**Hand-over after the visit: motor for a vertical axis**

The customer builds bench-top dispensing machines. When power fails, the vertical axis drops onto the work. They want a closed-loop stepper motor with a power-off holding brake, ready to bolt on, 20,000 a year.

**Fixed by their machine and drive**
- NEMA 17 face: 42 mm square, pilot 22 x 2 mm, four M3 threads on a 31 mm square. Their screws enter 4.5 mm.
- Shaft 5 mm, 24 mm long, with a flat 20 mm long, 4.5 mm across.
- 1.8° steps, 2 A a phase, 24 to 48 V.
- Position feedback: 1,000 lines a turn, 5 V, differential, on a 15-pin D-sub.
- Brake output: 24 V, up to 0.3 A. It can sag by 5%.

**Targets**
- Holding torque 0.45 N m; at least 0.15 N m left at 1,000 rpm on 24 V.
- Brake holds 0.6 N m without power. The braked shaft's free play stays under one step.
- 20 N belt pull at the shaft's tip.
- At most 105 mm behind the face, inside a 43 mm square. Only the cable exits may stand out, on one side, by 12 mm.
- At most 750 g with cables, since the motor rides on the moving arm.
- Continuous holding in a 40 °C room, bolted to an aluminium plate of 150 x 150 x 6 mm.
- Dry indoor use, IP30.
- Cables survive a 25 N pull. Torn cables must be replaceable without opening the motor.

**Money and our side**
Factory cost should stay under 60 euros, with tooling paid back in two years. We make small motors. Final assembly is by hand, on benches that collect steel dust, and we have no clean room.

## Design

## What a hanging load asks of a 5 mm shaft

1. **Loads.** The 20 N belt pull acts 28.5 mm ahead of the front bearing's centre, and the bearings stand 30 mm apart. The front one carries 20 x 58.5 / 30 = 39 N, the rear one 19 N. A 625 ball bearing (5 x 16 x 5) takes a few hundred newtons. Bending at the front bearing is 570 N mm, or 46 N/mm² in the shaft, against a fatigue limit of about 240 for stainless 303.

2. **Order: motor, encoder, brake.** The brake could sit next to the motor, with the encoder at the end. But the belt pull tilts the shaft at the rear bearing by ML/6EI = 0.0005 rad. Near the tail's end, 54 mm on, that moves a code disc 0.026 mm sideways. One line at 11 mm radius is only 0.069 mm long, so the error could be more than one count. Close behind the bearing the disc moves 0.007 mm. A wall then separates it from brake dust.

3. **No third bearing.** The tail has a stiffness of about 70 N/mm at the brake hub and carries about 12 g. It would whirl near 23,000 rpm, far above 1,000. Leaving the bearing out saves cost and length. The sections add up to 10 + 19 + 11.5 + 19.5 + 35 = 95 mm.

## Torque from 19 mm of iron

4. **Hybrid motor.** Fifty rotor teeth and two phases give 360 / (4 x 50) = 1.8°. The rotor is two cups of 14 sheets, turned half a tooth pitch against each other, with a neodymium ring of 23 x 2 mm between them. The stator has 38 sheets of 0.5 mm and eight poles of six teeth. I estimate 0.47 N m at 2 A, still to be tested.

5. **Winding.** Each pole has 37 turns of 0.37 mm wire, four coils in series a phase. At 0.37 ohm a coil, both phases lose 2 x 2² x 1.48 = 12 W cold, and 16.5 W at 120 °C. More turns would hold as well at less current, but inductance grows with their square and starves the motor at 1,000 rpm on 24 V.

6. **Air gap.** The gap is 0.06 mm, so the rotor cannot be centred through screws. Each cap has a 25.995 mm spigot that enters the 26 mm stator bore, cut in one chucking with its bearing seat. Their axes lie within a 0.02 mm zone.

7. **End play.** The stack's length varies by up to 0.25 mm, so fixing both bearings would load the balls. The rear bearing rests on its seat's floor and takes a push. A wave washer at the front, on a picked shim, preloads both with 16 N. Under a pull, the encoder hub meets the rear cap after 0.15 mm, before the washer is flat.

8. **Encoder.** A glass disc with 1,000 lines runs in the 2 mm fork of a bought sensor. It has 0.55 mm free behind and 0.75 mm in front, the way the rotor can float. The sensor's two signals are single-ended and the drive wants differential ones, so a line driver of 10 x 6 mm sits on the same face of the board, 2.1 mm clear of the disc.

## A brake that still lets go when hot

9. **Springs hold, a magnet frees.** A permanent-magnet brake frees only when its coil cancels the magnet. At 130 °C and 22.8 V the coil's current falls from 0.21 to 0.14 A, so a magnet that it just cancels cold would keep a third of its field. A spring brake only needs enough pull.

10. **Two friction faces.** Six springs are squeezed 5.1 mm at 2.4 N/mm: 73 N. With friction 0.4 and a mean radius of 12.25 mm, two faces hold 2 x 0.4 x 73 x 12.25 = 0.72 N m. One face would hold 0.36 and fail.

11. **Magnet.** 1,980 turns of 0.16 mm wire, 115 ohms, draw 0.21 A and 5 W at 24 V. Hot and on low supply I estimate 83 N over a worn gap of 0.2 mm, against 72 N of springs. The new gap is therefore 0.1 mm. Three 6 mm sleeves, graded in steps of 0.02, set it without adjustment.

12. **Play.** The disc floats on a 14 mm square hub with 0.06 mm of play, or 0.7°. The armature's notches on the sleeves add 0.4°.

## Housings, and three cables within 12 mm

13. **Castings.** Milling the brake cover from a 42 x 42 x 35 mm block would turn about three quarters of it into chips. Four casting dies, at an assumed 60,000 euros, cost 1.50 euros a motor over two years. Aluminium it is: the castings weigh about 150 g, and zinc would add some 200 g and break the mass limit.

14. **Cables.** Soldered cables would mean opening the motor for a torn one. Each cable plugs into a socket inside the body, through a window under a moulded outlet. The motor and encoder cables share one rubber grip, and the brake cable has a grommet. Flanges behind the outlets' walls take the pull, but the rubbers' bond to the cables isn't in the model yet. The motor cable is drawn through the place of the customer's plate; it must turn aside before it.

## How the pieces are made

- Caps, encoder housing, brake cover: die-cast A380, with draft of 0.7 to 1° outside; seats and faces turned or milled.
- Stator and rotor sheets: M400-50A from progressive dies, locked by half-sheared pegs; stator bore and rotor teeth ground.
- Shaft: turned 303, flats milled, ground. Its rotor seat is 5.14 mm, so the cups, bored 5.1, pass the 5.006 mm journals freely before they press on.
- Insulators and outlets: moulded PA6-GF30. One insulator mould serves both ends. Bobbin: moulded PBT-GF30.
- Brake body: turned from free-cutting steel, poles ground in one plane. Armature and fixed plate: blanked DC01, ground, phosphated.
- Friction disc: hot-pressed phenolic with bonded linings. Brake hub: sintered steel.
- Gap sleeves, brass spacer bushes, aluminium encoder hub: turned. Brake springs: coiled and sorted by force.
- Rubbers: moulded NBR. Insulating film: die cut. Boards: etched FR4.
- Bought: bearings, washer, shims, magnet, code disc, sensor, line driver, linings, wire, connectors, screws, dowels, tape, potting resin, label.

## How it goes together

1. Stack the stator, insert both insulators, wind the coils, solder their ends to the termination board.
2. Press the cups on the shaft with the unmagnetised ring between them; add bushes and bearings.
3. Put shim, washer, rotor and stator into the front cap. Add film and rear cap, and tighten four M3 x 35 screws.
4. Magnetise now. A magnetised rotor on our benches would collect steel dust.
5. Lock the encoder hub against the bearing. Slide the board in from the side, so that its fork takes the disc; dowel and screw it, and plug in its cable. Dust can hide the disc's lines, so check its signals before closing.
6. Fit the encoder housing, then stack the brake upright. The energised coil holds the armature down while three screws are tightened. Check the gap with a feeler.
7. Fit the cover, plug in the motor and brake cables, fit the outlets.
8. Test the brake: without power it must hold 0.6 N m at the shaft, both ways. On a prototype, measure how far a moving load falls before it grips.

For service, six outlet screws give access to all three plugs.

## Check against the brief

| Target | Verdict |
|---|---|
| NEMA 17 face, shaft | Sizes met: pilot 21.98 x 2, shaft 4.99 x 24, flat 20 x 4.5; 5.3 mm of thread free at nominal size; a tie screw 0.5 mm over length in a stack 0.25 mm short leaves 4.55, where heads sunk 0.7 mm into the rear cap instead of 0.2 would leave 4.05; the caps' tolerances can take the last 0.05, so tie screws must be sorted by length |
| 1.8° steps, 1,000 lines | Met: 360 / 200 and a 1,000-line disc; whether the drive takes the HD15 plug must be asked |
| 0.45 N m at 2 A | To be tested; estimate 0.47 |
| 0.15 N m at 1,000 rpm | To be tested; estimate 0.2 |
| Brake 0.6 N m | Met by calculation at friction 0.4: 0.67 with worn linings and springs 5% weak; missed if friction falls to 0.25 |
| Release on 24 V less 5%, 0.3 A | Current met, 0.21 A; pull to be tested |
| Play under 1.8° | Met, 1.1° |
| 20 N at the tip | Met: 46 N/mm² of 240 |
| 105 mm, 43 mm square, exits 12 mm | Met: 95, 42.1 over the label, 10.6 |
| 750 g | To be weighed; estimate 650; the model's cables are 0.2 m at most, so the length on the arm must be asked |
| Continuous holding at 40 °C | To be tested; estimated rise 80 K in the winding (limit 130 °C), 40 K at the encoder (limit 115 °C) |
| IP30 | To be tested; the gap round the shaft is 1.3 mm |
| 25 N cable pull | To be tested |
| Cable replacement | Brake cable met; the motor and encoder cables come out together, and the encoder's plug lies 5 mm down its window, to be tried |
| 60 euros | Not costed; parts, labour and all tooling must be priced before release; served by dies, one insulator for both ends and two bearings |

Trade-offs I accept:
- Beyond 0.2 mm of gap the brake may not release, and new sleeves are needed; how many stops that takes is still to be worked out.
- Under 0.45 N m the long shaft winds up about 0.6°, besides the free play.
- A pull on the shaft above the preload shifts it by up to 0.15 mm.
- The two thick cables share a grip, so they are replaced together.
- In free air, without the plate, the current must be lowered.

One weakness I don't accept unwatched: the linings are bought for a friction of 0.4 or more, but if dirt or oil brings it down to 0.25, a worn brake with weak springs holds only 0.42 N m, and a load near the motor's own 0.45 would drop. Every finished motor must therefore hold 0.6 N m without power before it leaves us. The instructions that go with it must tell the customer to repeat this test every six months, with the axis propped up, and to replace a motor whose brake slips. Between two tests a brake can still get dirty and let its load drop. This stays open: at 0.25, 0.6 N m needs 98 N of springs, above the magnet's 83 N. A second friction disc must be worked out before release, in the 10 mm of length left.

design.py (build123d, millimetres) builds the pieces and their assembly, and ends with product, the parts list, where each made piece names the folder of its shop programs. Its other words: bodies: what moves as one, the first standing still; joins: how the copies of a body hold; joints: a tree, each at 0 in the pose drawn; after: joints that move first; stops: copies that meet at the end of a range; springs: their two ends; cables: drawn only; order: each copy with the way it comes from, and how far; show: about six seconds of the product at work; stands: false if it is held, hung or bolted down; mounted: what a wall, door or bench holds; in_place: wound, tied or threaded where it sits; yearly: how many are made in a year; spec: the ratings, loads, sizes and flows of such a product; drives: what moves each axis; tools: tool points with their payload; tolerances: datums, sizes and fits that matter, by piece. Part 1 of 2:

FILE: design.py
"""Closed-loop hybrid stepper motor with holding brake, NEMA 17, 2 A, 0.45 N m.

Pieces on the shaft's axis are built along z, which points to the rear, with y up.
The outlets are built standing on z = 0, with x to the rear.
"""

import math

from build123d import *


# Frame and sections
FRAME = 42
HALF = FRAME / 2
SHEET = 0.5
STATOR_SHEETS = 38
FRONT_CAP = 10
STACK = STATOR_SHEETS * SHEET
REAR_CAP = 11.5
HOUSING = 19.5
COVER = 35
STACK_X = FRONT_CAP
REAR_CAP_X = STACK_X + STACK
HOUSING_X = REAR_CAP_X + REAR_CAP
COVER_X = HOUSING_X + HOUSING
CAP_CORNER, CAP_ROUND = 4, 1.5
STACK_CORNER = 6.5
COVER_CORNER, COVER_ROUND = 3.6, 3.5
EDGE = 0.4  # chamfer at the seams
LEAD_IN = 0.3

# Die castings
CAP_DRAFT, CASE_DRAFT = 1, 0.7  # the sides lean so that they leave the die
CORE_DRAFT = 2
STOCK = 0.4  # on faces that are machined
ROOT = 0.8  # radius of inside corners

# Threads and their clearance holes
M2, M2_5, M3 = 2, 2.5, 3
CLEAR = {M2: 2.2, M2_5: 2.7, M3: 3.4}
PITCH = {M2: 0.4, M2_5: 0.45, M3: 0.5}

# Dowels ISO 2338 m6, pressed down to the step between the reamed and the drilled hole
DOWEL_D, DOWEL_L, DOWEL_DRILL = 2, 6, 1.8

# Mounting face, NEMA 17
HOLE_SQUARE = 31
PILOT_D, PILOT_H = 21.98, 2
PILOT_FOOT_D = 23
RECESS_D, RECESS_DEPTH, RECESS_ROOT = 32.5, 0.6, 0.5
SHAFT_HOLE = 7.5

# Shaft: 5 h7 at both ends, k5 under the bearings; the rotor's seat is larger, so that the cups pass the journals
SHAFT_D = 5
SHAFT_END_D, JOURNAL_D, ROTOR_SEAT_D = 4.99, 5.006, 5.14
ROTOR_BORE = 5.1
SHAFT_OUT = 24
FLAT_LENGTH = 20
FLAT = 2  # from the axis
FLAT_ANGLE = 150

# Stator: 8 poles of 6 teeth, stacked to within 0.25 of its length
BORE = 26
AIR_GAP = 0.06
POLES, POLE_TEETH = 8, 6
ROTOR_TEETH = 50
TOOTH_PITCH = 360 / ROTOR_TEETH
TOOTH_GAP, TOOTH_DEPTH, TOOTH_ROOT = 0.98, 0.5, 0.45  # half-round gaps, so that the teeth widen toward their roots
SHOE, YOKE = 14.4, 18.8  # a pole's stem runs between these, from the axis
STEM = 3.6
SLOT_MOUTH = 1.4
DIMPLE_D, DIMPLE_H, DIMPLE_GRIP = 1.5, 0.25, 0.02
STATOR_DIMPLE = (18.6, 11.2)
STATOR_TURN = 90  # of each sheet against the one before

# Insulators and coils
LINER = 1.1
LINER_PLAY, LINER_DRAFT = 0.03, 0.5
LINER_DEPTH = STACK / 2 - 0.1
LINER_MOUTH = 1.9
PLASTIC_DRAFT, PLASTIC_ROOT = 0.6, 0.4
CROWN_H = 4.6
CROWN_IN, CROWN_OUT = 14.2, 18.75
PEG_D, PEG_H, PEG_PLAY = 1.5, 1.6, 0.2
PEG_AT = (7.1, 17.1)
COIL_BUILD = 3
COIL_BEND = 0.6
WIRE_D = 0.4

# Rotor
ROTOR_D = BORE - 2 * AIR_GAP
CUP_SHEETS = 14
CUP = CUP_SHEETS * SHEET
MAGNET_D, MAGNET_BORE, MAGNET = 23, 5.4, 2
ROTOR_DIMPLES, ROTOR_DIMPLE_R = 3, 8.5
ROTOR_TURN = 180  # of each sheet against the one before
ROTOR_X = STACK_X + (STACK - MAGNET) / 2 - CUP
ROTOR_END_X = ROTOR_X + 2 * CUP + MAGNET
BUSH_D, BUSH_BORE, BUSH = 7.5, 5.05, 4.5

# Bearings 625. The rear one lies on its seat's floor, locates the rotor and takes a push on the shaft.
# The wave washer before the front one preloads both with 16 N; a pull ends on the encoder hub's shoulder, at the washer's rated 20 N.
# The shim is picked to take up the stacks' tolerance, so that the washer stands within 0.05 of its height
BEARING_D, BEARING_W, INNER_RING_D = 16, 5, 8.5
SHIELD_STEP_D, SHIELD_STEP = 7.6, 0.7
FRONT_BEARING_X = ROTOR_X - BUSH - BEARING_W
REAR_BEARING_X = ROTOR_END_X + BUSH
WAVE_OD, WAVE_ID, WAVE_T, WAVE_HIGH = 15.6, 12.8, 0.2, 1.1
SHIM_T = 0.5
END_FLOAT = 0.15

# Inside the caps
COIL_ROOM = 19.15  # from the axis to the flats of the octagon
FRONT_ROOM, REAR_ROOM = 7, 8.5  # depths
BOSS_D = 26.8
SPIGOT_D, SPIGOT_H = 25.995, 0.8
SPIGOT_RELIEF, SPIGOT_RELIEF_D = 0.2, 30
CONE_D, CONE_DEPTH = 23.5, 3.2
SEAT_D = 16.005
RING_RELIEF_D, RING_RELIEF = 12.6, 0.5
FRONT_SEAT = STACK_X - FRONT_BEARING_X + WAVE_HIGH + SHIM_T  # from the stator to the seat's floor
REAR_SEAT = REAR_BEARING_X + BEARING_W - REAR_CAP_X
STOP_D, STOP_DEPTH = 10.5, 0.5  # the face in the rear cap that ends the rotor's float
TIE_HEAD_D, TIE_SINK = 6.2, 0.2  # a deeper sink would push the screws' tips into the machine's 4.5 mm of thread
MOTOR_WINDOW = 13
FILM, FILM_FLATS, FILM_HOLE = 0.25, 17.1, 27.9

# Rear cap to encoder housing
REGISTER_D, REGISTER_H, REGISTER_WALL = 36, 1.5, 1.6
REGISTER_PLAY = 0.04
HOUSING_SCREW_AT = (17.5, 10.3)
HOUSING_SCREW_SEAT, HOUSING_HEAD_D = 16, 4.8
HOUSING_THREAD = 4.8
LUG_D, LUG_TOP = 4.8, CROWN_H + 0.3
POST_D, POST_H, POST_R, POST_ANGLE = 4.6, 2.5, 14.8, 45
POST_DOWEL = 4  # depth

# Encoder housing
ENCODER_ROOM_D, ENCODER_ROOM = 35.5, 18
ENCODER_WINDOW, ENCODER_WINDOW_DEPTH = 15, 8.5
HEAD_ROOM_D, HEAD_ROOM = 6.1, 2.7
CORNER_CORE_D, CORNER_CORE = 4, 13.5
BRAKE_BOSS_D, BRAKE_BOSS_TOP = 5.5, 14
BRAKE_DOWEL, BRAKE_DOWEL_ANGLE = 4.4, 210  # depth, place
LAND_H, LAND_PLAY = 1, 0.15

# Encoder
BOARD_D, BOARD_T, BOARD_SLOT = 34.4, 1.6, 10
BOARD_X = HOUSING_X + POST_H
SENSOR_IN, SENSOR_OUT, SENSOR_W, SENSOR_H = 8.6, 16.2, 9.6, 8.4
SENSOR_FORK = (3, 5)  # its gap, above the board
SENSOR_PINS, SENSOR_PIN_PITCH, SENSOR_PIN_R, SENSOR_PIN_HOLE = 4, 2, 14.4, 0.8
SENSOR_PEG_D, SENSOR_PEG_AT = 1.2, (11.5, 3.7)
LOCATING_PLAY = 0.05  # of the sensor's pegs and the cap's dowels in the board: the sensor lies within 0.13 of its place
DISC_D, DISC_BORE, DISC_T, DISC_PLAY = 24.6, 9, 0.7, 0.03
DISC_GAP = 0.55  # to the fork's rear jaw; the rotor floats only forward, where 0.75 is free
DISC_X = BOARD_X + BOARD_T + SENSOR_FORK[1] - DISC_GAP  # its rear face
HUB_D, HUB_L, HUB_NOSE_D, HUB_EDGE = 13, 6, 7.1, 0.2
HUB_NOSE = DISC_X - REAR_BEARING_X - BEARING_W  # from the disc's seat to the bearing's inner ring
HUB_SHOULDER = DISC_X - (HOUSING_X - STOP_DEPTH + END_FLOAT)  # from the disc's seat
HUB_SCREW_Z = 3.2
ENCODER_SOCKET_Y = 11.7
LINE_DRIVER_AT = (0, -10.5)

# Termination board and the 1.5 mm wire-to-board plugs
TERMINAL_T = 1
TERMINAL_X = REAR_CAP_X + CROWN_H
TERMINAL_IN, TERMINAL_TOP = 14, 21.7
TERMINAL_NECK, TERMINAL_WIDE = 12.2, 25
TERMINAL_FOOT, TERMINAL_FLATS = 10, 18.55
COIL_PAD_R, COIL_PAD_HOLE = 16.6, 0.7
COIL_PAD_ANGLES = {"A+": 122, "A-": 58, "B+": 130, "B-": 50}
MOTOR_SOCKET_Y = 17.85
WAY_PITCH = 1.5
SOCKET_BACK, SOCKET_MOUTH, SOCKET_H = 2.8, 3.3, 2
PLUG_OUT = 1

# Brake
BRAKE_D, BRAKE_L, BRAKE_BORE = 36, 21, 6
BRAKE_X = COVER_X + LAND_H
BRAKE_PILOT_D, BRAKE_PILOT_H, BRAKE_PILOT_PLAY = 12, 2, 0.03
BRAKE_DOWEL_HOLE, BRAKE_DOWEL_ROOM = 2.1, 2.2
POLE_D, POT_D, POT_DEPTH = 15, 27, 18
BRAKE_CIRCLE_R = 15.75
SPRING_ANGLES = range(0, 360, 60)
SLEEVE_ANGLES = range(30, 360, 120)
SPRING_POCKET_D, SPRING_POCKET = 3.2, 11.5
TAB_SLOT, TAB_SLOT_DEPTH = 7.2, 4
BRAKE_GAP = 0.1
ARMATURE_T = 2.9
FRICTION_D, FRICTION_T, FRICTION_RELIEF = 27, 3, 0.2  # with both linings
LINING_ID, LINING_T, LINING_PLAY = 22, 0.8, 0.1
PLATE_T, PLATE_HOLE = 1.9, 20
SLEEVE_D, SLEEVE_BORE, SLEEVE_EDGE = 4, 2.6, 0.1
SLEEVE_L = BRAKE_GAP + ARMATURE_T + FRICTION_T  # graded in steps of 0.02; a set is picked for the measured armature and disc
GUIDE_W, GUIDE_R = 4.1, 15.6
SOCKET_NOTCH_W, SOCKET_NOTCH_ROUND = 8.4, 1.5
SPRING_D, SPRING_WIRE, SPRING_COILS, SPRING_FREE = 3, 0.5, 17, 16.7
SPRING_L = SPRING_POCKET + BRAKE_GAP
POLE_X = BRAKE_X + BRAKE_L
ARMATURE_X = POLE_X + BRAKE_GAP
FRICTION_X = ARMATURE_X + ARMATURE_T
PLATE_X = FRICTION_X + FRICTION_T
SQUARE, SQUARE_ROUND, SQUARE_LAND, SQUARE_PLAY = 14, 2, 0.2, 0.06
SQUARE_HOLE_ROUND, SQUARE_LEAD_IN = 1.7, 0.5
BRAKE_HUB_X, BRAKE_HUB_L, BRAKE_HUB_SCREW_Z = FRICTION_X + 0.6, 6.6, 3.8
BRAKE_HUB_PLAY = 0.05
SHAFT_TAIL = BRAKE_HUB_X + BRAKE_HUB_L

# The brake's coil and its socket
BOBBIN_D, BOBBIN_BORE, BOBBIN_TUBE, BOBBIN_L = 26.7, 15.1, 17, 17.7
BOBBIN_FLANGE, BOBBIN_FLANGE_ROOT = 0.8, 1
TAB_FLANGE, TAB_FLANGE_ROOT = 1.1, 1.3  # the flange that carries the tab
TAB_W, TAB_END, TAB_T, TAB_ROOT = 6.8, 17.5, 0.9, 1
START_GROOVE = 1
BRAKE_COIL_D, TAPE = 26.1, 0.1
BRAKE_COIL_L = BOBBIN_L - BOBBIN_FLANGE_ROOT - TAB_FLANGE_ROOT
BRAKE_SOCKET_Y, BRAKE_SOCKET_BACK = 15, 1.1
TAIL_D, TAIL_L, TAIL_Y, TAIL_HOLE = 0.5, 2.8, 14.6, 0.6

# Brake cover
COVER_EDGE = 1
COVER_ROOM, COVER_ROOM_CORNER, COVER_ROOM_ROUND = 19.3, 2.8, 2
COVER_ROOM_DRAFT, COVER_WALL = 1.6, 2
COVER_SINK_D, COVER_SINK, COVER_BOSS_D, COVER_BOSS_H = 6.2, 3, 9, 2.6
COVER_RIB_D, COVER_RIB_Y, COVER_RIB_Z = 5.2, 19.25, 20
PLUG_HOLE_D = 11  # under the small outlet, for the brake's plug

# Outlets: length, width, height of the upright sides, whole height, length and width of the top
LARGE_OUTLET = (32, 29, 6.3, 10.6, 30.6, 20)
SMALL_OUTLET = (17.5, 24, 5.1, 9.8, 16, 16)
LARGE_OUTLET_X, SMALL_OUTLET_X = 42, 84
LARGE_SCREW_AT, LARGE_RECESS = (8, 11.5), 5.2
SMALL_SCREW_Y, SMALL_RECESS = 9.2, 5.6
LARGE_BLEND, SMALL_BLEND = 0.3, 0.7
OUTLET_WALL, OUTLET_DRAFT, OUTLET_BOSS_WALL = 1.6, 1, 1.4
OUTLET_HOLE, OUTLET_PILLAR = 2.8, 5

# Cables and their rubbers
CABLE_D, CABLE_Y, CABLE_Z = 6, 3.5, 4.3
LEAD_D, LEAD_Z = 3.8, 4.1
GRIP_FLANGE_W, GRIP_FLANGE_TOP, GRIP_FLANGE_SIDE = 24.4, 18, 5.2
GRIP_W, GRIP_STEP, GRIP_NOSE = 14.6, 2, 1.5
GRIP_STOPS_APART, GRIP_STOP_W = 15.6, 3.5
GRIP_OPENING_R, SQUEEZE = 4, 0.25  # the rubber is squeezed so much on each side
GROMMET_D, GROMMET_BEAD = 7.8, 2
GROMMET_NECK, GROMMET_FLANGE_W, GROMMET_FLANGE_H, GROMMET_FLANGE = 5.8, 11, 7.8, 2.2

LABEL_L, LABEL_H, LABEL_T, LABEL_X = 15.2, 26, 0.1, 51.9


def tan(degrees):
    return math.tan(math.radians(degrees))


def polar(r, degrees):
    return r * math.cos(math.radians(degrees)), r * math.sin(math.radians(degrees))


def mirrored(x, y):
    return [(x, y), (-x, y), (-x, -y), (x, -y)]


TIE_HOLES = mirrored(HOLE_SQUARE / 2, HOLE_SQUARE / 2)
HOUSING_SCREWS = mirrored(*HOUSING_SCREW_AT)
POSTS, DOWEL_POSTS = ([polar(POST_R, angle + turn) for turn in (0, 180)] for angle in (POST_ANGLE, -POST_ANGLE))
PEGS = mirrored(*PEG_AT)[:2]
COIL_PADS = {end: polar(COIL_PAD_R, angle) for end, angle in COIL_PAD_ANGLES.items()}
STATOR_PEGS, STATOR_PEG_HOLES = mirrored(*STATOR_DIMPLE), mirrored(*STATOR_DIMPLE[::-1])
CUP_PEGS, CUP_PEG_HOLES = ([polar(ROTOR_DIMPLE_R, 360 / ROTOR_DIMPLES * k + turn) for k in range(ROTOR_DIMPLES)] for turn in (0, ROTOR_TURN))
POLE_ANGLES = [360 / POLES * k for k in range(POLES)]
STATOR_GAP_ANGLES = [pole + TOOTH_PITCH * (k - POLE_TEETH / 2) for pole in POLE_ANGLES for k in range(1, POLE_TEETH)]
SPRINGS, SLEEVES = ([polar(BRAKE_CIRCLE_R, a) for a in angles] for angles in (SPRING_ANGLES, SLEEVE_ANGLES))
BRAKE_DOWEL_AT = polar(BRAKE_CIRCLE_R, BRAKE_DOWEL_ANGLE)
TAILS = [(-WAY_PITCH / 2, TAIL_Y), (WAY_PITCH / 2, TAIL_Y)]
SENSOR_PEGS = mirrored(*SENSOR_PEG_AT)[1:3]
SENSOR_PIN_AT = [(-SENSOR_PIN_R, SENSOR_PIN_PITCH * (k - (SENSOR_PINS - 1) / 2)) for k in range(SENSOR_PINS)]
LARGE_SCREWS = mirrored(*LARGE_SCREW_AT)
SMALL_SCREWS = [(0, SMALL_SCREW_Y), (0, -SMALL_SCREW_Y)]
REAR_CAP_OUTLET_Z = LARGE_OUTLET_X - LARGE_SCREW_AT[0] - REAR_CAP_X
HOUSING_OUTLET_Z = LARGE_OUTLET_X + LARGE_SCREW_AT[0] - HOUSING_X
OUTLET_THREAD = 4.5
UP = (Align.CENTER, Align.CENTER, Align.MIN)


# Shapes that several pieces share

def cut_square(half, corner, radius, pad=0):
    """A square with cut and rounded corners; pad raises its top side."""
    with BuildSketch() as outline:
        side = half - corner
        Polygon((half, side), (side - pad, half + pad), (pad - side, half + pad), (-half, side),
                (-half, -side), (-side, -half), (side, -half), (half, -side), align=None)
        fillet(outline.vertices(), radius)
    return outline.sketch


def octagon(flats, radius=0):
    with BuildSketch() as outline:
        RegularPolygon(flats, POLES, major_radius=False, rotation=180 / POLES)
        if radius:
            fillet(outline.vertices(), radius)
    return outline.sketch


def rectangle(length, width, radius=0, at=(0, 0)):
    with BuildSketch() as outline:
        with Locations(at):
            Rectangle(length, width)
        if radius:
            fillet(outline.vertices(), radius)
    return outline.sketch


def drafted(outline, z0, z1, angle, radius=0, bevel=0):
    """The outline at z0, narrowing toward z1, where its edge is rounded or chamfered."""
    with BuildPart() as block:
        extrude(outline, amount=abs(z1 - z0), taper=angle)
        if radius:
            fillet(block.faces().sort_by(Axis.Z)[-1].edges(), radius)
        if bevel:
            chamfer(block.faces().sort_by(Axis.Z)[-1].edges(), bevel)
    solid = block.part if z1 > z0 else block.part.mirror(Plane.XY)
    return solid.moved(Location((0, 0, z0)))


def turned(*profile):
    """A profile of (radius, z) or (radius, z, corner radius), revolved about z."""
    with BuildPart() as ring:
        with BuildSketch(Plane.XZ) as section:
            Polygon(*[p[:2] for p in profile], align=None)
            for r, z, radius in (p for p in profile if len(p) == 3):
                fillet(section.vertices().sort_by_distance((r, z, 0))[0], radius)
        revolve(axis=Axis.Z)
    return ring.part


def cone(d, z0, z1, angle, radius=0):
    """A round of diameter d at z0 that narrows toward z1; a negative angle widens it."""
    end = (d / 2 - abs(z1 - z0) * tan(angle), z1)
    return turned((0, z0), (d / 2, z0), (*end, radius) if radius else end, (0, z1))


def tube(d, bore, length, bevel=0):
    with BuildPart() as ring:
        with BuildSketch():
            Circle(d / 2)
            Circle(bore / 2, mode=Mode.SUBTRACT)
        extrude(amount=length)
        if bevel:
            chamfer(ring.edges().filter_by(GeomType.CIRCLE), bevel)
    return ring.part


def blind_depth(d, depth):
    """To the tap drill's point, under a thread of that depth."""
    return depth + 1.6 * PITCH[d] + (d - PITCH[d]) / 2 * tan(20)


def blind_thread(d, depth):
    """A tapped hole down from z = 0."""
    core, tip = (d - PITCH[d]) / 2, -blind_depth(d, depth)
    return turned((0, 0), (d / 2, 0), (d / 2, -depth), (core, -depth), (core, tip + core * tan(20)), (0, tip))


def dowel_hole(depth):
    """Down from z = 0: reamed to that depth, and drilled on through the wall."""
    r, core, end = DOWEL_D / 2, DOWEL_DRILL / 2, -depth - 2.5
    return turned((0, 0), (r, 0), (r, -depth), (core, -depth), (core, end), (0, end))


def top_face(z):
    """Where the large outlet's two screws enter a housing."""
    return [Location((x, HALF, z), (-90, 0, 0)) for x in (LARGE_SCREW_AT[1], -LARGE_SCREW_AT[1])]


# Die-cast housings: the outer form, the casting with its stock, the machined piece.
# A cap's z = 0 is its face on the stator, and z runs away from the stator.

def cap_room(depth, seat, length):
    """What the core leaves in a cap: the room for the coil heads, the bearing's pocket, the shaft's hole."""
    tip, pocket = -SPIGOT_H - STOCK, SEAT_D / 2 - STOCK
    with BuildPart() as room:
        add(drafted(octagon(COIL_ROOM, 1.3), -STOCK, depth, CORE_DRAFT, ROOT))
        root = BOSS_D / 2 + (depth - tip) * tan(CORE_DRAFT)
        add(turned((0, tip), (BOSS_D / 2, tip), (root, depth, ROOT), (root + 2, depth), (root + 2, depth + 1), (0, depth + 1)), mode=Mode.SUBTRACT)
        add(turned((0, tip), (CONE_D / 2 - STOCK, tip), (pocket + 0.15, tip + CONE_DEPTH), (pocket - 0.1, seat - STOCK, ROOT),
                   (SHAFT_HOLE / 2 - 0.15, seat - STOCK), (SHAFT_HOLE / 2 - 0.35, length), (0, length)))
    return room.part


def cap_cuts(seat, length):
    """What the lathe takes off a cap's inner side in one chucking: face, spigot, cone, bearing seat, shaft hole."""
    tip, mouth = -SPIGOT_H, CONE_DEPTH - SPIGOT_H
    return turned((0, -3), (FRAME, -3), (FRAME, 0), (SPIGOT_RELIEF_D / 2 + 2, 0), (SPIGOT_RELIEF_D / 2, SPIGOT_RELIEF), (SPIGOT_D / 2, SPIGOT_RELIEF),
                  (SPIGOT_D / 2, tip + LEAD_IN), (SPIGOT_D / 2 - LEAD_IN, tip), (CONE_D / 2, tip), (SEAT_D / 2, mouth), (SEAT_D / 2, seat),
                  (RING_RELIEF_D / 2, seat), (RING_RELIEF_D / 2, seat + RING_RELIEF), (SHAFT_HOLE / 2, seat + RING_RELIEF), (SHAFT_HOLE / 2, length + 1), (0, length + 1))


def front_cap_form():
    floor, face = FRONT_CAP - RECESS_DEPTH, FRONT_CAP + STOCK
    with BuildPart() as form:
        add(drafted(cut_square(HALF, CAP_CORNER, CAP_ROUND), -STOCK, face, CAP_DRAFT, bevel=STOCK + LEAD_IN))
        add(cone(RECESS_D, floor, face + 1, -10), mode=Mode.SUBTRACT)
        add(cone(PILOT_FOOT_D, floor, FRONT_CAP + PILOT_H, 3))
        fillet(form.edges().filter_by(GeomType.CIRCLE).filter_by_position(Axis.Z, floor - 0.01, floor + 0.01), RECESS_ROOT)
        add(cone(BOSS_D, -SPIGOT_H - STOCK, 0, -CORE_DRAFT))
    return form.part


def front_cap_casting():
    with BuildPart() as casting:
        add(front_cap_form())
        add(cap_room(FRONT_ROOM, FRONT_SEAT, FRONT_CAP + PILOT_H), mode=Mode.SUBTRACT)
    return casting.part


def make_front_cap():
    top = FRONT_CAP + PILOT_H
    with BuildPart() as cap:
        add(front_cap_casting())
        add(cap_cuts(FRONT_SEAT, top), mode=Mode.SUBTRACT)
        # NEMA 17 face and pilot
        add(turned((PILOT_D / 2, FRONT_CAP), (FRAME, FRONT_CAP), (FRAME, top + 1), (PILOT_D / 2 - LEAD_IN - 1, top + 1), (PILOT_D / 2, top - LEAD_IN)), mode=Mode.SUBTRACT)
        # The tie screws take the inner half of these threads, the machine's screws the outer
        with Locations(*TIE_HOLES):
            Hole(M3 / 2)
    return cap.part


def rear_cap_form():
    face, ring = REAR_CAP + STOCK, REGISTER_D / 2 - REGISTER_WALL
    with BuildPart() as form:
        add(drafted(cut_square(HALF, CAP_CORNER, CAP_ROUND, STOCK), -STOCK, face, CAP_DRAFT, bevel=STOCK + EDGE))
        add(cone(REGISTER_D + 2 * STOCK, face, REAR_CAP + REGISTER_H + STOCK, 3))
        add(cone(2 * ring, REAR_CAP, REAR_CAP + POST_H + 1, -5), mode=Mode.SUBTRACT)
        with Locations(*POSTS, *DOWEL_POSTS):
            add(cone(POST_D + 0.4, REAR_CAP, REAR_CAP + POST_H + STOCK, 4))
        add(cone(BOSS_D, -SPIGOT_H - STOCK, 0, -CORE_DRAFT))
    return form.part


def rear_cap_casting():
    with BuildPart() as room:
        add(cap_room(REAR_ROOM, REAR_SEAT, REAR_CAP))
        with Locations(*HOUSING_SCREWS):
            add(cone(LUG_D, LUG_TOP, REAR_ROOM + 1, -CORE_DRAFT), mode=Mode.SUBTRACT)
        add(drafted(rectangle(MOTOR_WINDOW + 0.4, 8, 1, (0, HALF - 1)), -STOCK, REAR_ROOM, CORE_DRAFT, ROOT))
    with BuildPart() as casting:
        add(rear_cap_form())
        add(room.part, mode=Mode.SUBTRACT)
    return casting.part


def make_rear_cap():
    r, ring, posts = (REGISTER_D - REGISTER_PLAY) / 2, REAR_CAP + REGISTER_H, REAR_CAP + POST_H
    with BuildPart() as cap:
        add(rear_cap_casting())
        add(cap_cuts(REAR_SEAT, REAR_CAP), mode=Mode.SUBTRACT)
        # Rear face, the register for the encoder housing, the posts for its board
        add(turned((r, REAR_CAP), (FRAME, REAR_CAP), (FRAME, posts + 1), (0, posts + 1), (0, posts), (r - 0.7, posts), (r - 0.7, ring + 0.4), (r, ring - LEAD_IN)), mode=Mode.SUBTRACT)
        with Locations((0, 0, REAR_CAP)):
            Hole(STOP_D / 2, STOP_DEPTH)
        with Locations((0, HALF + 1, 0)):
            Box(FRAME, 2, FRAME, mode=Mode.SUBTRACT)
        with Locations(*[(x, y, REAR_CAP) for x, y in TIE_HOLES]):
            CounterBoreHole(CLEAR[M3] / 2, TIE_HEAD_D / 2, TIE_SINK)
        with Locations(*[(x, y, REAR_CAP) for x, y in HOUSING_SCREWS]):
            add(blind_thread(M2_5, HOUSING_THREAD), mode=Mode.SUBTRACT)
        with Locations(*[(x, y, REAR_ROOM - 1) for x, y in POSTS]):
            Cylinder(M2 / 2, REAR_CAP, align=UP, mode=Mode.SUBTRACT)
        with Locations(*[(x, y, posts) for x, y in DOWEL_POSTS]):
            add(dowel_hole(POST_DOWEL), mode=Mode.SUBTRACT)
        with Locations(*top_face(REAR_CAP_OUTLET_Z)):
            Hole(M2_5 / 2, OUTLET_THREAD + 3)
    return cap.part


def housing_form():
    outline = cut_square(HALF, CAP_CORNER, CAP_ROUND, STOCK + 0.2)
    with BuildPart() as form:
        add(drafted(outline, EDGE, HOUSING + LAND_H + STOCK, CASE_DRAFT))
        add(drafted(outline, EDGE, -STOCK, 45))
    return form.part


def housing_casting():
    with BuildPart() as room:
        add(cone(ENCODER_ROOM_D, -STOCK, ENCODER_ROOM, CORE_DRAFT - 0.2, ROOT))
        with Locations(*SLEEVES, BRAKE_DOWEL_AT):
            add(cone(BRAKE_BOSS_D, BRAKE_BOSS_TOP, ENCODER_ROOM + 1, -CORE_DRAFT), mode=Mode.SUBTRACT)
        add(drafted(rectangle(ENCODER_WINDOW + 0.6, 10, 1, (0, HALF - 2)), -STOCK, ENCODER_WINDOW_DEPTH, CORE_DRAFT, ROOT))
        add(cone(BRAKE_PILOT_D - 2 * STOCK + 0.2, ENCODER_ROOM - 1, HOUSING + LAND_H + STOCK, 3))
        # Room for the tie screws' heads, which clock the housing, and for the cover screws' tips
        with Locations(*TIE_HOLES):
            add(cone(HEAD_ROOM_D + 0.1, -STOCK, HEAD_ROOM, 3))
            add(cone(CORNER_CORE_D, HEAD_ROOM, CORNER_CORE, CORE_DRAFT))
    with BuildPart() as casting:
        add(housing_form())
        add(room.part, mode=Mode.SUBTRACT)
    return casting.part


def land_outline():
    return cut_square(COVER_ROOM - LAND_PLAY, COVER_ROOM_CORNER, COVER_ROOM_ROUND)


def make_encoder_housing():
    top, r, deep = HOUSING + LAND_H, REGISTER_D / 2, REGISTER_H + 0.6
    with BuildPart() as housing:
        add(housing_casting())
        # Front face, the seat for the rear cap's register and the one for the brake's pilot
        add(turned((0, -1), (FRAME, -1), (FRAME, 0), (r + LEAD_IN, 0), (r, LEAD_IN), (r, deep), (BRAKE_PILOT_D / 2, deep), (BRAKE_PILOT_D / 2, top + 1), (0, top + 1)), mode=Mode.SUBTRACT)
        # The land that carries the brake and locates the cover
        with Locations((0, 0, HOUSING)):
            Box(2 * FRAME, 2 * FRAME, 3, align=UP, mode=Mode.SUBTRACT)
        with BuildPart() as land:
            extrude(land_outline().moved(Location((0, 0, HOUSING))), amount=LAND_H)
            Hole(BRAKE_PILOT_D / 2, FRAME)
            chamfer(land.faces().sort_by(Axis.Z)[-1].edges(), LEAD_IN)
        with Locations((0, HALF + 1, 0)):
            Box(FRAME, 2, 2 * FRAME, mode=Mode.SUBTRACT)
        with Locations(*[(x, y, top) for x, y in HOUSING_SCREWS]):
            CounterBoreHole(CLEAR[M2_5] / 2, HOUSING_HEAD_D / 2, top - HOUSING_SCREW_SEAT)
        with Locations(*[(x, y, CORNER_CORE - 1) for x, y in TIE_HOLES]):
            Cylinder(M3 / 2, HOUSING, align=UP, mode=Mode.SUBTRACT)
        with Locations(*[(x, y, BRAKE_BOSS_TOP - 1) for x, y in SLEEVES]):
            Cylinder(M2_5 / 2, HOUSING, align=UP, mode=Mode.SUBTRACT)
        with Locations((*BRAKE_DOWEL_AT, top)):
            add(dowel_hole(BRAKE_DOWEL), mode=Mode.SUBTRACT)
        with Locations(*top_face(HOUSING_OUTLET_Z)):
            add(blind_thread(M2_5, OUTLET_THREAD), mode=Mode.SUBTRACT)
    return housing.part


def cover_top(x, y=0):
    """A place on the cover's top, which falls by its draft: x from the motor's face, y across."""
    z = x - COVER_X
    return Location((y, HALF - (z + STOCK) * tan(CASE_DRAFT), z), (CASE_DRAFT - 90, 0, 0))


def cover_form():
    with BuildPart() as form:
        add(drafted(cut_square(HALF, COVER_CORNER, COVER_ROUND), -STOCK, COVER, CASE_DRAFT, COVER_EDGE))
        with Locations(*TIE_HOLES):
            add(cone(COVER_SINK_D, COVER - COVER_SINK, COVER + 1, -4), mode=Mode.SUBTRACT)
    return form.part


def cover_casting():
    floor = COVER - COVER_WALL
    with BuildPart() as room:
        add(drafted(cut_square(COVER_ROOM, COVER_ROOM_CORNER, COVER_ROOM_ROUND), -STOCK, floor, COVER_ROOM_DRAFT, ROOT))
        with Locations(*TIE_HOLES):
            add(cone(COVER_BOSS_D, floor - COVER_BOSS_H, COVER, -4), mode=Mode.SUBTRACT)
        with Locations((SMALL_SCREW_Y, COVER_RIB_Y), (-SMALL_SCREW_Y, COVER_RIB_Y)):
            add(cone(COVER_RIB_D, COVER_RIB_Z, COVER, -1.5), mode=Mode.SUBTRACT)
    with BuildPart() as casting:
        add(cover_form())
        add(room.part, mode=Mode.SUBTRACT)
        with Locations(*TIE_HOLES):
            add(cone(CLEAR[M3] + 0.3, floor - COVER_BOSS_H, COVER - COVER_SINK, 4), mode=Mode.SUBTRACT)
    return casting.part


def make_brake_cover():
    with BuildPart() as cover:
        add(cover_casting())
        split(bisect_by=Plane.XY)
        with Locations(*[cover_top(SMALL_OUTLET_X, y) for _, y in SMALL_SCREWS]):
            Hole(M2_5 / 2, OUTLET_THREAD + 1)
        with Locations(cover_top(SMALL_OUTLET_X)):
            Hole(PLUG_HOLE_D / 2, 2 * COVER_WALL)
    return cover.part


# Stator

def slot_points(inset=0):
    """The winding slot between the poles at 0 and 45 degrees, made smaller all round by inset."""
    inner, outer, side, half = SHOE + inset, YOKE - inset, STEM / 2 + inset, 180 / POLES
    flank = [(inner, side), (outer, side)]
    other = [polar(math.hypot(u, v), 2 * half - math.degrees(math.atan2(v, u))) for u, v in reversed(flank)]
    return [*flank, (outer, outer * tan(half)), *other, (inner, inner * tan(half))]


def stator_outline():
    with BuildSketch() as sheet:
        add(cut_square(HALF, STACK_CORNER, CAP_ROUND))
        Circle(BORE / 2, mode=Mode.SUBTRACT)
        with PolarLocations(0, POLES):
            Polygon(*slot_points(), align=None, mode=Mode.SUBTRACT)
        with PolarLocations(SHOE, POLES, 180 / POLES):
            Rectangle(4, SLOT_MOUTH, mode=Mode.SUBTRACT)
        with Locations(*[Location(polar(BORE / 2, a), a) for a in STATOR_GAP_ANGLES]):
            RectangleRounded(2 * TOOTH_DEPTH, TOOTH_GAP, TOOTH_ROOT, mode=Mode.SUBTRACT)
        with Locations(*TIE_HOLES):
            Circle(CLEAR[M3] / 2, mode=Mode.SUBTRACT)
    return sheet.sketch


def rotor_outline():
    with BuildSketch() as sheet:
        Circle(ROTOR_D / 2)
        Circle(ROTOR_BORE / 2, mode=Mode.SUBTRACT)
        with PolarLocations(ROTOR_D / 2, ROTOR_TEETH):
            RectangleRounded(2 * TOOTH_DEPTH, TOOTH_GAP, TOOTH_ROOT, mode=Mode.SUBTRACT)
    return sheet.sketch


def lamination(outline, holes, pegs=()):
    """Each sheet is turned against the next, so that its half-sheared pegs press into punched holes; a stack's last sheet has no pegs."""
    peg = (DIMPLE_D + DIMPLE_GRIP) / 2
    with BuildPart() as sheet:
        extrude(outline, amount=SHEET)
        with Locations(*holes):
            Hole(DIMPLE_D / 2)
        if pegs:
            with Locations(*pegs):
                Cylinder(peg, SHEET + DIMPLE_H, align=UP)
                Cylinder(peg, DIMPLE_H, align=UP, mode=Mode.SUBTRACT)
    return sheet.part


def make_stator_lamination():
    return lamination(stator_outline(), STATOR_PEG_HOLES, STATOR_PEGS)


def make_stator_end_lamination():
    return lamination(stator_outline(), STATOR_PEG_HOLES)


def slot_prism(inset, z, growth):
    """The slot's shape from z = 0 to z, where its inset has grown by the draft (growth 1) or shrunk (-1)."""
    with BuildPart() as prism:
        for height in (0, z):
            with BuildSketch(Plane.XY.offset(height)):
                Polygon(*slot_points(inset + growth * abs(height) * tan(LINER_DRAFT)), align=None)
        loft(ruled=True)
    return prism.part


def liner_mouth(z):
    """The winding needle's way into a slot, widening from z = 0 to z."""
    flare = 2 * abs(z) * tan(PLASTIC_DRAFT)
    return drafted(rectangle(4.4, LINER_MOUTH + flare, at=(SHOE + 0.9, 0)), z, 0, PLASTIC_DRAFT)


def insulator_crown():
    """Above the stack: a rim outside the coils, a flange inside them, and a bridge over each pole."""
    lean, inner, outer = CROWN_H * tan(PLASTIC_DRAFT), SHOE + LINER, YOKE - LINER
    with BuildPart() as crown:
        add(drafted(octagon(CROWN_OUT), 0, CROWN_H, PLASTIC_DRAFT))
        add(drafted(octagon(outer + lean), CROWN_H, 0, PLASTIC_DRAFT), mode=Mode.SUBTRACT)
        add(drafted(octagon(inner), 0, CROWN_H, PLASTIC_DRAFT))
        add(drafted(octagon(CROWN_IN + lean), CROWN_H, 0, PLASTIC_DRAFT), mode=Mode.SUBTRACT)
        with PolarLocations(0, POLES, 180 / POLES):
            add(liner_mouth(CROWN_H), mode=Mode.SUBTRACT)
        with BuildPart(mode=Mode.PRIVATE) as bridge:
            with BuildSketch(Plane.YZ.offset(inner - 0.3)) as section:
                Rectangle(STEM + 2 * LINER, LINER, align=(Align.CENTER, Align.MIN))
                fillet(section.vertices().group_by(Axis.Y)[-1], COIL_BEND)
            extrude(amount=outer - inner + 0.6)
        with PolarLocations(0, POLES):
            add(bridge.part)
        with Locations(*PEGS):
            add(cone(PEG_D + 0.7, 0, CROWN_H, 1))
            add(turned((0, CROWN_H), (PEG_D / 2, CROWN_H), (PEG_D / 2, CROWN_H + PEG_H - LEAD_IN), (PEG_D / 2 - LEAD_IN, CROWN_H + PEG_H), (0, CROWN_H + PEG_H)))
    return crown.part


def make_insulator():
    with BuildPart() as liner:
        add(slot_prism(LINER_PLAY, -LINER_DEPTH, 1))
        add(slot_prism(LINER, -LINER_DEPTH, -1), mode=Mode.SUBTRACT)
        with PolarLocations(0, 1, 180 / POLES):
            add(liner_mouth(-LINER_DEPTH), mode=Mode.SUBTRACT)
    with BuildPart() as insulator:
        add(insulator_crown())
        with PolarLocations(0, POLES):
            add(liner.part)
    return insulator.part


def make_coil():
    """Round the pole on +x, centred on the stack; its turns are drawn as one block"""
    width, length = STEM + 2 * LINER, STACK + 2 * LINER
    with BuildPart() as coil:
        with BuildSketch(Plane.YZ.offset(SHOE + LINER)):
            RectangleRounded(width + 2 * COIL_BUILD, length + 2 * COIL_BUILD, COIL_BEND + COIL_BUILD)
            RectangleRounded(width, length, COIL_BEND, mode=Mode.SUBTRACT)
        extrude(amount=YOKE - SHOE - 2 * LINER)
    return coil.part


def film_points():
    """The film's outline, with the tab that lies in the rear cap's window."""
    corners = [polar(FILM_FLATS / math.cos(math.pi / POLES), a + 180 / POLES) for a in POLE_ANGLES]
    tab = MOTOR_WINDOW / 2 - 1
    return [*corners[:2], (tab, FILM_FLATS), (tab, HALF - 0.5), (-tab, HALF - 0.5), (-tab, FILM_FLATS), *corners[2:]]


def make_film_ring():
    with BuildPart() as film:
        with BuildSketch() as outline:
            Polygon(*film_points(), align=None)
            fillet(outline.vertices(), 0.5)
            Circle(FILM_HOLE / 2, mode=Mode.SUBTRACT)
        extrude(amount=FILM)
    return film.part


def terminal_outline():
    """Wide under the cap's roof, narrow in its window, and hollow round its boss."""
    wide, neck, roof = TERMINAL_WIDE / 2, TERMINAL_NECK / 2, TERMINAL_FLATS * math.sqrt(2)
    right = [(wide, TERMINAL_FOOT), (wide, roof - wide), (roof - TERMINAL_FLATS, TERMINAL_FLATS), (neck, TERMINAL_FLATS), (neck, TERMINAL_TOP)]
    with BuildSketch() as outline:
        Polygon(*right, *[(-x, y) for x, y in reversed(right)], align=None)
        fillet(outline.vertices(), 0.5)
        Circle(TERMINAL_IN, mode=Mode.SUBTRACT)
    return outline.sketch


def make_termination_board():
    with BuildPart() as board:
        extrude(terminal_outline(), amount=TERMINAL_T)
        with Locations(*PEGS):
            Hole((PEG_D + PEG_PLAY) / 2)
        with Locations(*COIL_PADS.values()):
            Hole(COIL_PAD_HOLE / 2)
    return board.part


# Rotor

def make_rotor_lamination():
    return lamination(rotor_outline(), CUP_PEG_HOLES, CUP_PEGS)


def make_rotor_end_lamination():
    return lamination(rotor_outline(), CUP_PEG_HOLES)


def shaft_steps():
    """The ground ends and journals, each with its start and end; z = 0 is the mounting face."""
    front, rear = FRONT_BEARING_X - 0.5, REAR_BEARING_X + BEARING_W
    return [(SHAFT_END_D, -SHAFT_OUT, front), (JOURNAL_D, front, ROTOR_X - LEAD_IN), (JOURNAL_D, ROTOR_END_X + LEAD_IN, rear), (SHAFT_END_D, rear, SHAFT_TAIL)]


ROTOR_SEAT = [(JOURNAL_D / 2, ROTOR_X - LEAD_IN), (ROTOR_SEAT_D / 2, ROTOR_X), (ROTOR_SEAT_D / 2, ROTOR_END_X), (JOURNAL_D / 2, ROTOR_END_X + LEAD_IN)]
SHAFT_FLATS = [(-SHAFT_OUT, FLAT_LENGTH - SHAFT_OUT), (BRAKE_HUB_X, SHAFT_TAIL)]


def make_shaft():
    steps = [(d / 2, z) for d, *span in shaft_steps() for z in span]
    with BuildPart() as shaft:
        add(turned((0, -SHAFT_OUT), *steps[:3], *ROTOR_SEAT, *steps[-3:], (0, SHAFT_TAIL)))
        circles = shaft.edges().filter_by(GeomType.CIRCLE).sort_by(Axis.Z)
        chamfer([circles[0], circles[-1]], LEAD_IN)
        for start, end in SHAFT_FLATS:
            with Locations((FLAT + 1, 0, start)):
                Box(2, SHAFT_D, end - start, align=UP, mode=Mode.SUBTRACT)
    return shaft.part


def make_spacer_bush():
    return tube(BUSH_D, BUSH_BORE, BUSH, LEAD_IN)


# Encoder

def make_encoder_hub():
    """Its nose stands on the rear bearing's inner ring, and its shoulder faces the rear cap; z = 0 is the disc's seat."""
    r, pilot, nose, bore, c = HUB_D / 2, (DISC_BORE - DISC_PLAY) / 2, HUB_NOSE_D / 2, SHAFT_D / 2, HUB_EDGE
    with BuildPart() as hub:
        add(turned((bore, LEAD_IN - HUB_NOSE), (bore + LEAD_IN, -HUB_NOSE), (nose - c, -HUB_NOSE), (nose, c - HUB_NOSE), (nose, -HUB_SHOULDER),
                   (pilot - c, -HUB_SHOULDER), (pilot, c - HUB_SHOULDER), (pilot, 0), (r, 0),
                   (r, HUB_L - LEAD_IN), (r - LEAD_IN, HUB_L), (bore + LEAD_IN, HUB_L), (bore, HUB_L - LEAD_IN)))
        with BuildSketch(Plane.YZ):
            with Locations((0, HUB_SCREW_Z)):
                Circle(M3 / 2)
        extrude(amount=HUB_D, mode=Mode.SUBTRACT)
    return hub.part


def encoder_board_outline():
    """The slot lets the board slide in past the hub, so that the sensor's fork takes the disc."""
    with BuildSketch() as outline:
        Circle(BOARD_D / 2)
        with Locations((BOARD_D / 2, 0)):
            SlotCenterToCenter(BOARD_D, BOARD_SLOT, mode=Mode.SUBTRACT)
        fillet(outline.vertices().group_by(Axis.X)[-1], 1)
    return outline.sketch


def make_encoder_board():
    with BuildPart() as board:
        extrude(encoder_board_outline(), amount=BOARD_T)
        with Locations(*POSTS):
            Hole(CLEAR[M2] / 2)
        with Locations(*SENSOR_PIN_AT):
            Hole(SENSOR_PIN_HOLE / 2)
        with Locations(*DOWEL_POSTS):
            Hole((DOWEL_D + LOCATING_PLAY) / 2)
        with Locations(*SENSOR_PEGS):
            Hole((SENSOR_PEG_D + LOCATING_PLAY) / 2)
    return board.part


# Brake

def make_brake_body():
    r, pilot, bore = BRAKE_D / 2, (BRAKE_PILOT_D - BRAKE_PILOT_PLAY) / 2, BRAKE_BORE / 2
    with BuildPart() as body:
        add(turned((bore, -BRAKE_PILOT_H), (pilot - LEAD_IN, -BRAKE_PILOT_H), (pilot, LEAD_IN - BRAKE_PILOT_H), (pilot, 0), (r - LEAD_IN, 0), (r, LEAD_IN),
                   (r, BRAKE_L - LEAD_IN), (r - LEAD_IN, BRAKE_L), (bore + LEAD_IN, BRAKE_L), (bore, BRAKE_L - LEAD_IN)))
        with BuildSketch(Plane.XY.offset(BRAKE_L)):
            Circle(POT_D / 2)
            Circle(POLE_D / 2, mode=Mode.SUBTRACT)
        extrude(amount=-POT_DEPTH, mode=Mode.SUBTRACT)
        with Locations((0, BRAKE_CIRCLE_R, BRAKE_L - TAB_SLOT_DEPTH)):
            Box(TAB_SLOT, 10, TAB_SLOT_DEPTH, align=UP, mode=Mode.SUBTRACT)
        with Locations((0, 0, BRAKE_L)):
            with Locations(*SPRINGS):
                Hole(SPRING_POCKET_D / 2, SPRING_POCKET)
            with Locations(*SLEEVES):
                Hole(CLEAR[M2_5] / 2)
        with Locations(BRAKE_DOWEL_AT):
            r = BRAKE_DOWEL_HOLE / 2
            add(turned((0, 0), (r, 0), (r, BRAKE_DOWEL_ROOM), (0, BRAKE_DOWEL_ROOM + r * tan(31))), mode=Mode.SUBTRACT)
    return body.part


def bobbin_tab():
    """Its underside tapers for the mould's slide, and runs on as the floor of the start wire's groove."""
    root = BOBBIN_TUBE / 2 + PLASTIC_ROOT
    with BuildPart() as tab:
        with BuildSketch(Plane.YZ):
            Polygon((root, BOBBIN_L - TAB_ROOT), (TAB_END, BOBBIN_L - TAB_T), (TAB_END, BOBBIN_L), (root, BOBBIN_L), align=None)
        extrude(amount=TAB_W / 2, both=True)
    return tab.part


def make_bobbin():
    """A tab on the outer flange carries the socket; the winding's start runs out to it in a groove, under the layers."""
    r, neck, bore, top = BOBBIN_D / 2, BOBBIN_TUBE / 2, BOBBIN_BORE / 2, BOBBIN_L
    with BuildPart() as bobbin:
        add(turned((bore + top * tan(PLASTIC_DRAFT), 0), (r, 0), (r, BOBBIN_FLANGE), (neck, BOBBIN_FLANGE_ROOT, PLASTIC_ROOT),
                   (neck, top - TAB_FLANGE_ROOT, PLASTIC_ROOT), (r, top - TAB_FLANGE), (r, top), (bore, top)))
        with Locations((0, neck + PLASTIC_ROOT, top)):
            Box(START_GROOVE, r, 2, align=(Align.CENTER, Align.MIN, Align.MAX), mode=Mode.SUBTRACT)
        add(bobbin_tab())
        with Locations(*TAILS):
            Hole(TAIL_HOLE / 2)
    return bobbin.part


def make_brake_coil():
    r, neck = BRAKE_COIL_D / 2, BOBBIN_TUBE / 2
    return turned((neck, 0, PLASTIC_ROOT), (r, 0), (r, BRAKE_COIL_L), (neck, BRAKE_COIL_L, PLASTIC_ROOT))


def make_coil_tape():
    return tube(BRAKE_COIL_D + 2 * TAPE, BRAKE_COIL_D, BRAKE_COIL_L)


def make_potting():
    """Resin between the taped coil and the pot, and round the socket's tails in the pot's slot; z = 0 is the pot's floor."""
    floor, top = POT_DEPTH - TAB_SLOT_DEPTH, BOBBIN_FLANGE_ROOT + BRAKE_COIL_L
    with BuildPart() as resin:
        with BuildSketch(Plane.XY.offset(BOBBIN_FLANGE_ROOT)):
            Circle(POT_D / 2)
        extrude(amount=BRAKE_COIL_L)
        extrude(rectangle(TAB_SLOT, TAB_END, at=(0, TAB_END / 2)).moved(Location((0, 0, floor))), amount=top - floor)
        Hole(BRAKE_COIL_D / 2 + TAPE)
        with Locations(*[(x, y, BOBBIN_L) for x, y in TAILS]):
            Hole(TAIL_D / 2, TAIL_L)
    return resin.part


def make_brake_spring():
    return tube(SPRING_D, SPRING_D - 2 * SPRING_WIRE, SPRING_L)


def armature_outline():
    """Three notches ride on the sleeves, and a fourth clears the coil's socket."""
    with BuildSketch() as outline:
        Circle(BRAKE_D / 2)
        Circle(BRAKE_BORE / 2, mode=Mode.SUBTRACT)
        for angle in SLEEVE_ANGLES:
            SlotCenterPoint(polar(GUIDE_R + 3, angle), polar(GUIDE_R, angle), GUIDE_W, mode=Mode.SUBTRACT)
        add(rectangle(SOCKET_NOTCH_W, 10, SOCKET_NOTCH_ROUND, (0, FRICTION_D / 2 + 5)), mode=Mode.SUBTRACT)
        fillet([v for v in outline.vertices() if math.hypot(v.X, v.Y) > BRAKE_D / 2 - 0.01 and abs(v.Y) > 0.01], 1)
    return outline.sketch


def make_armature():
    with BuildPart() as armature:
        extrude(armature_outline(), amount=ARMATURE_T)
    return armature.part


def make_fixed_plate():
    with BuildPart() as plate:
        add(tube(BRAKE_D, PLATE_HOLE, PLATE_T))
        with Locations(*SLEEVES):
            Hole(CLEAR[M2_5] / 2)
    return plate.part


def friction_disc(stock=0):
    """The carrier of the two linings, which its thick middle centres; z = 0 is the armature's face."""
    r, pilot = FRICTION_D / 2, (LINING_ID - LINING_PLAY) / 2 + stock
    low, seat, hole = FRICTION_RELIEF, LINING_T - stock, SQUARE + SQUARE_PLAY - 2 * stock
    half = [(0, low), (pilot - LEAD_IN, low), (pilot, low + LEAD_IN), (pilot, seat), (r, seat)]
    with BuildPart() as disc:
        add(turned(*half, *[(x, FRICTION_T - z) for x, z in reversed(half)]))
        with BuildSketch():
            RectangleRounded(hole, hole, SQUARE_HOLE_ROUND - stock)
        extrude(amount=FRICTION_T, mode=Mode.SUBTRACT)
    return disc.part


def make_friction_disc():
    mouth = SQUARE + SQUARE_PLAY + 2 * SQUARE_LEAD_IN
    with BuildPart() as disc:
        add(friction_disc())
        add(drafted(rectangle(mouth, mouth, SQUARE_HOLE_ROUND + SQUARE_LEAD_IN), FRICTION_RELIEF, FRICTION_RELIEF + 2 * SQUARE_LEAD_IN, 45), mode=Mode.SUBTRACT)
    return disc.part


def make_gap_sleeve():
    return tube(SLEEVE_D, SLEEVE_BORE, SLEEVE_L, SLEEVE_EDGE)


def brake_hub_bore():
    with BuildSketch() as bore:
        Circle(SHAFT_D / 2 + BRAKE_HUB_PLAY)
        with Locations((FLAT + BRAKE_HUB_PLAY + 1, 0)):
            Rectangle(2, SHAFT_D, mode=Mode.SUBTRACT)
    return bore.sketch


def brake_hub_section(stock=0):
    return rectangle(SQUARE + 2 * stock, SQUARE + 2 * stock, SQUARE_ROUND + 3 * stock)


def brake_hub_blank(stock=0):
    with BuildPart() as hub:
        extrude(brake_hub_section(stock).moved(Location((0, 0, LEAD_IN))), amount=BRAKE_HUB_L - 2 * LEAD_IN)
        # The chamfers end in a land, so that the punches have no feather edge
        inside_land = rectangle(SQUARE - 2 * SQUARE_LAND, SQUARE - 2 * SQUARE_LAND, SQUARE_ROUND - SQUARE_LAND)
        add(drafted(inside_land, LEAD_IN, 0, 45))
        add(drafted(inside_land, BRAKE_HUB_L - LEAD_IN, BRAKE_HUB_L, 45))
        extrude(brake_hub_bore(), amount=BRAKE_HUB_L, mode=Mode.SUBTRACT)
    return hub.part


def make_brake_hub():
    with BuildPart() as hub:
        add(brake_hub_blank())
        with BuildSketch(Plane.YZ):
            with Locations((0, BRAKE_HUB_SCREW_Z)):
                Circle(M3 / 2)
        extrude(amount=SQUARE, mode=Mode.SUBTRACT)
    return hub.part

# Cable outlets

def hood(size, wall=0):
    """Upright sides under a hipped roof; with a wall, the room inside."""
    length, width, side, height, top_length, top_width = size
    lean = 2 * side * tan(OUTLET_DRAFT)
    rows = [(0, length - 2 * wall, width - 2 * wall), (side - wall / 2, length - lean - 2 * wall, width - lean - 2 * wall),
            (height - wall, length - 2 * lean - 2 * wall if wall else top_length, top_width - wall / 2)]
    with BuildPart() as shape:
        for z, x, y in rows:
            with BuildSketch(Plane.XY.offset(z)):
                Rectangle(x, y)
        loft(ruled=True)
    return shape.part


def arch(radius, centre, apart=0):
    """A round-topped opening that stands on y = 0, for one cable or for two whose middles lie apart."""
    half, top, lean = apart / 2 + radius, centre + radius, centre * tan(OUTLET_DRAFT)
    with BuildSketch() as opening:
        with BuildLine():
            Polyline((-half, centre), (-half - lean, 0), (half + lean, 0), (half, centre))
            RadiusArc((half, centre), (apart / 2, top), -radius)
            if apart:
                Line((apart / 2, top), (-apart / 2, top))
            RadiusArc((-apart / 2, top), (-half, centre), -radius)
        make_face()
    return opening.sketch


def screw_recess(x, y, width):
    """Round about the screw, and open to the side."""
    with BuildSketch() as recess:
        SlotCenterPoint((x, y + math.copysign(3, y)), (x, y), width)
    return recess.sketch


def outlet_form(size, screws, recess, blend):
    side, height = size[2:4]
    with BuildPart() as form:
        add(hood(size))
        fillet(form.edges() - form.faces().sort_by(Axis.Z)[0].edges(), blend)
        for x, y in screws:
            add(drafted(screw_recess(x, y, recess + 2 * (height - side) * tan(OUTLET_DRAFT)), height, side, OUTLET_DRAFT, 0.3), mode=Mode.SUBTRACT)
    return form.part


def outlet(size, screws, recess, blend, opening, ribs=()):
    length, side, height, boss = size[0], size[2], size[3], recess + 2 * OUTLET_BOSS_WALL
    with BuildPart() as room:
        add(hood(size, OUTLET_WALL))
        fillet(room.edges() - room.faces().sort_by(Axis.Z)[0].edges(), PLASTIC_ROOT)
        for x, y in screws:
            add(drafted(screw_recess(x, y, boss + 0.2), height, side - OUTLET_WALL, OUTLET_DRAFT, PLASTIC_ROOT), mode=Mode.SUBTRACT)
            add(drafted(screw_recess(x, y, OUTLET_PILLAR), side, 0, OUTLET_DRAFT), mode=Mode.SUBTRACT)
        for rib in ribs:
            add(drafted(rib, height, 0, PLASTIC_DRAFT), mode=Mode.SUBTRACT)
    with BuildPart() as shell:
        add(outlet_form(size, screws, recess, blend))
        add(room.part, mode=Mode.SUBTRACT)
        with Locations(*screws):
            add(cone(OUTLET_HOLE + 0.15, 0, side, PLASTIC_DRAFT), mode=Mode.SUBTRACT)
        extrude(Plane.YZ.offset(-length / 2) * opening, amount=OUTLET_WALL + 0.6, dir=(1, 0, 0), mode=Mode.SUBTRACT)
    return shell.part


GRIP_H = LARGE_OUTLET[3] - OUTLET_WALL - 0.2
GRIP_X = LARGE_OUTLET_X - LARGE_OUTLET[0] / 2 + OUTLET_WALL + 0.2
GROMMET_X = SMALL_OUTLET_X - SMALL_OUTLET[0] / 2


def make_large_outlet():
    """Two ribs before the front screws, from roof to foot, take a push on the grip's flange."""
    front, rear = GRIP_X + GRIP_STEP - LARGE_OUTLET_X, -LARGE_SCREW_AT[0]
    stops = [rectangle(rear - front, GRIP_STOP_W, 0.5, ((front + rear) / 2, side * (GRIP_STOPS_APART + GRIP_STOP_W) / 2)) for side in (1, -1)]
    return outlet(LARGE_OUTLET, LARGE_SCREWS, LARGE_RECESS, LARGE_BLEND, arch(GRIP_OPENING_R, CABLE_Z, 2 * CABLE_Y), stops)


def make_small_outlet():
    return outlet(SMALL_OUTLET, SMALL_SCREWS, SMALL_RECESS, SMALL_BLEND, arch(GROMMET_NECK / 2 - SQUEEZE, LEAD_Z))


def make_cable_grip():
    """The outlet's front wall squeezes its nose against the stator; its flange is caught between that wall and the ribs."""
    nose = arch(GRIP_OPENING_R + SQUEEZE, CABLE_Z + SQUEEZE, 2 * CABLE_Y)
    flank = [(GRIP_FLANGE_W / 2, -CABLE_Z), (GRIP_FLANGE_W / 2, GRIP_FLANGE_SIDE - CABLE_Z), (GRIP_FLANGE_TOP / 2, GRIP_H - CABLE_Z)]
    with BuildPart() as grip:
        extrude(nose.moved(Location((0, -CABLE_Z - SQUEEZE))), amount=GRIP_NOSE, dir=(0, 0, -1))
        with BuildSketch() as flange:
            Polygon(*flank, *[(-x, y) for x, y in reversed(flank)], align=None)
            fillet(flange.vertices(), 0.6)
        extrude(amount=GRIP_STEP)
        extrude(rectangle(GRIP_W, GRIP_H, 0.6, (0, GRIP_H / 2 - CABLE_Z)), amount=2 * GRIP_STEP)
        with Locations((CABLE_Y, 0), (-CABLE_Y, 0)):
            Hole(CABLE_D / 2)
    return grip.part


def make_grommet():
    """Its neck fills the outlet's arch; its oblong flange bears on the wall from the cover to the roof. z = 0 is the wall's outer face."""
    bore, neck = LEAD_D / 2, OUTLET_WALL + 0.15
    with BuildPart() as grommet:
        add(turned((0, -GROMMET_BEAD), (GROMMET_D / 2, -GROMMET_BEAD, GROMMET_BEAD - 0.4), (GROMMET_D / 2, 0), (0, 0)))
        with BuildSketch():
            Circle(GROMMET_NECK / 2)
            Rectangle(GROMMET_NECK, LEAD_Z + SQUEEZE, align=(Align.CENTER, Align.MAX))
        extrude(amount=neck)
        with BuildSketch(Plane.XY.offset(neck)):
            add(rectangle(GROMMET_FLANGE_W, GROMMET_FLANGE_H, 0.6, (0, GROMMET_FLANGE_H / 2 - LEAD_Z)))
        extrude(amount=GROMMET_FLANGE)
        Hole(bore)
    return grommet.part


# Bought parts

def make_magnet():
    return tube(MAGNET_D, MAGNET_BORE, MAGNET)


def make_bearing_inner_ring():
    """With a step at each face, into which a shield reaches; balls and raceways are left out"""
    r, step, bore, c = INNER_RING_D / 2, SHIELD_STEP_D / 2, SHAFT_D / 2, 0.15
    half = [(bore, c), (bore + c, 0), (step, 0), (step, SHIELD_STEP), (r, SHIELD_STEP)]
    return turned(*half, *[(x, BEARING_W - z) for x, z in reversed(half)])


def make_bearing_outer_ring():
    """With its two shields, which lie a little below its faces."""
    r, ring, c, play = BEARING_D / 2, RING_RELIEF_D / 2, LEAD_IN, 0.04
    land, lip = INNER_RING_D / 2 + play, SHIELD_STEP_D / 2 + play
    half = [(land, SHIELD_STEP - play), (lip, SHIELD_STEP - play), (lip, c), (ring, c), (ring, 0), (r - c, 0), (r, c)]
    return turned(*half, *[(x, BEARING_W - z) for x, z in reversed(half)])
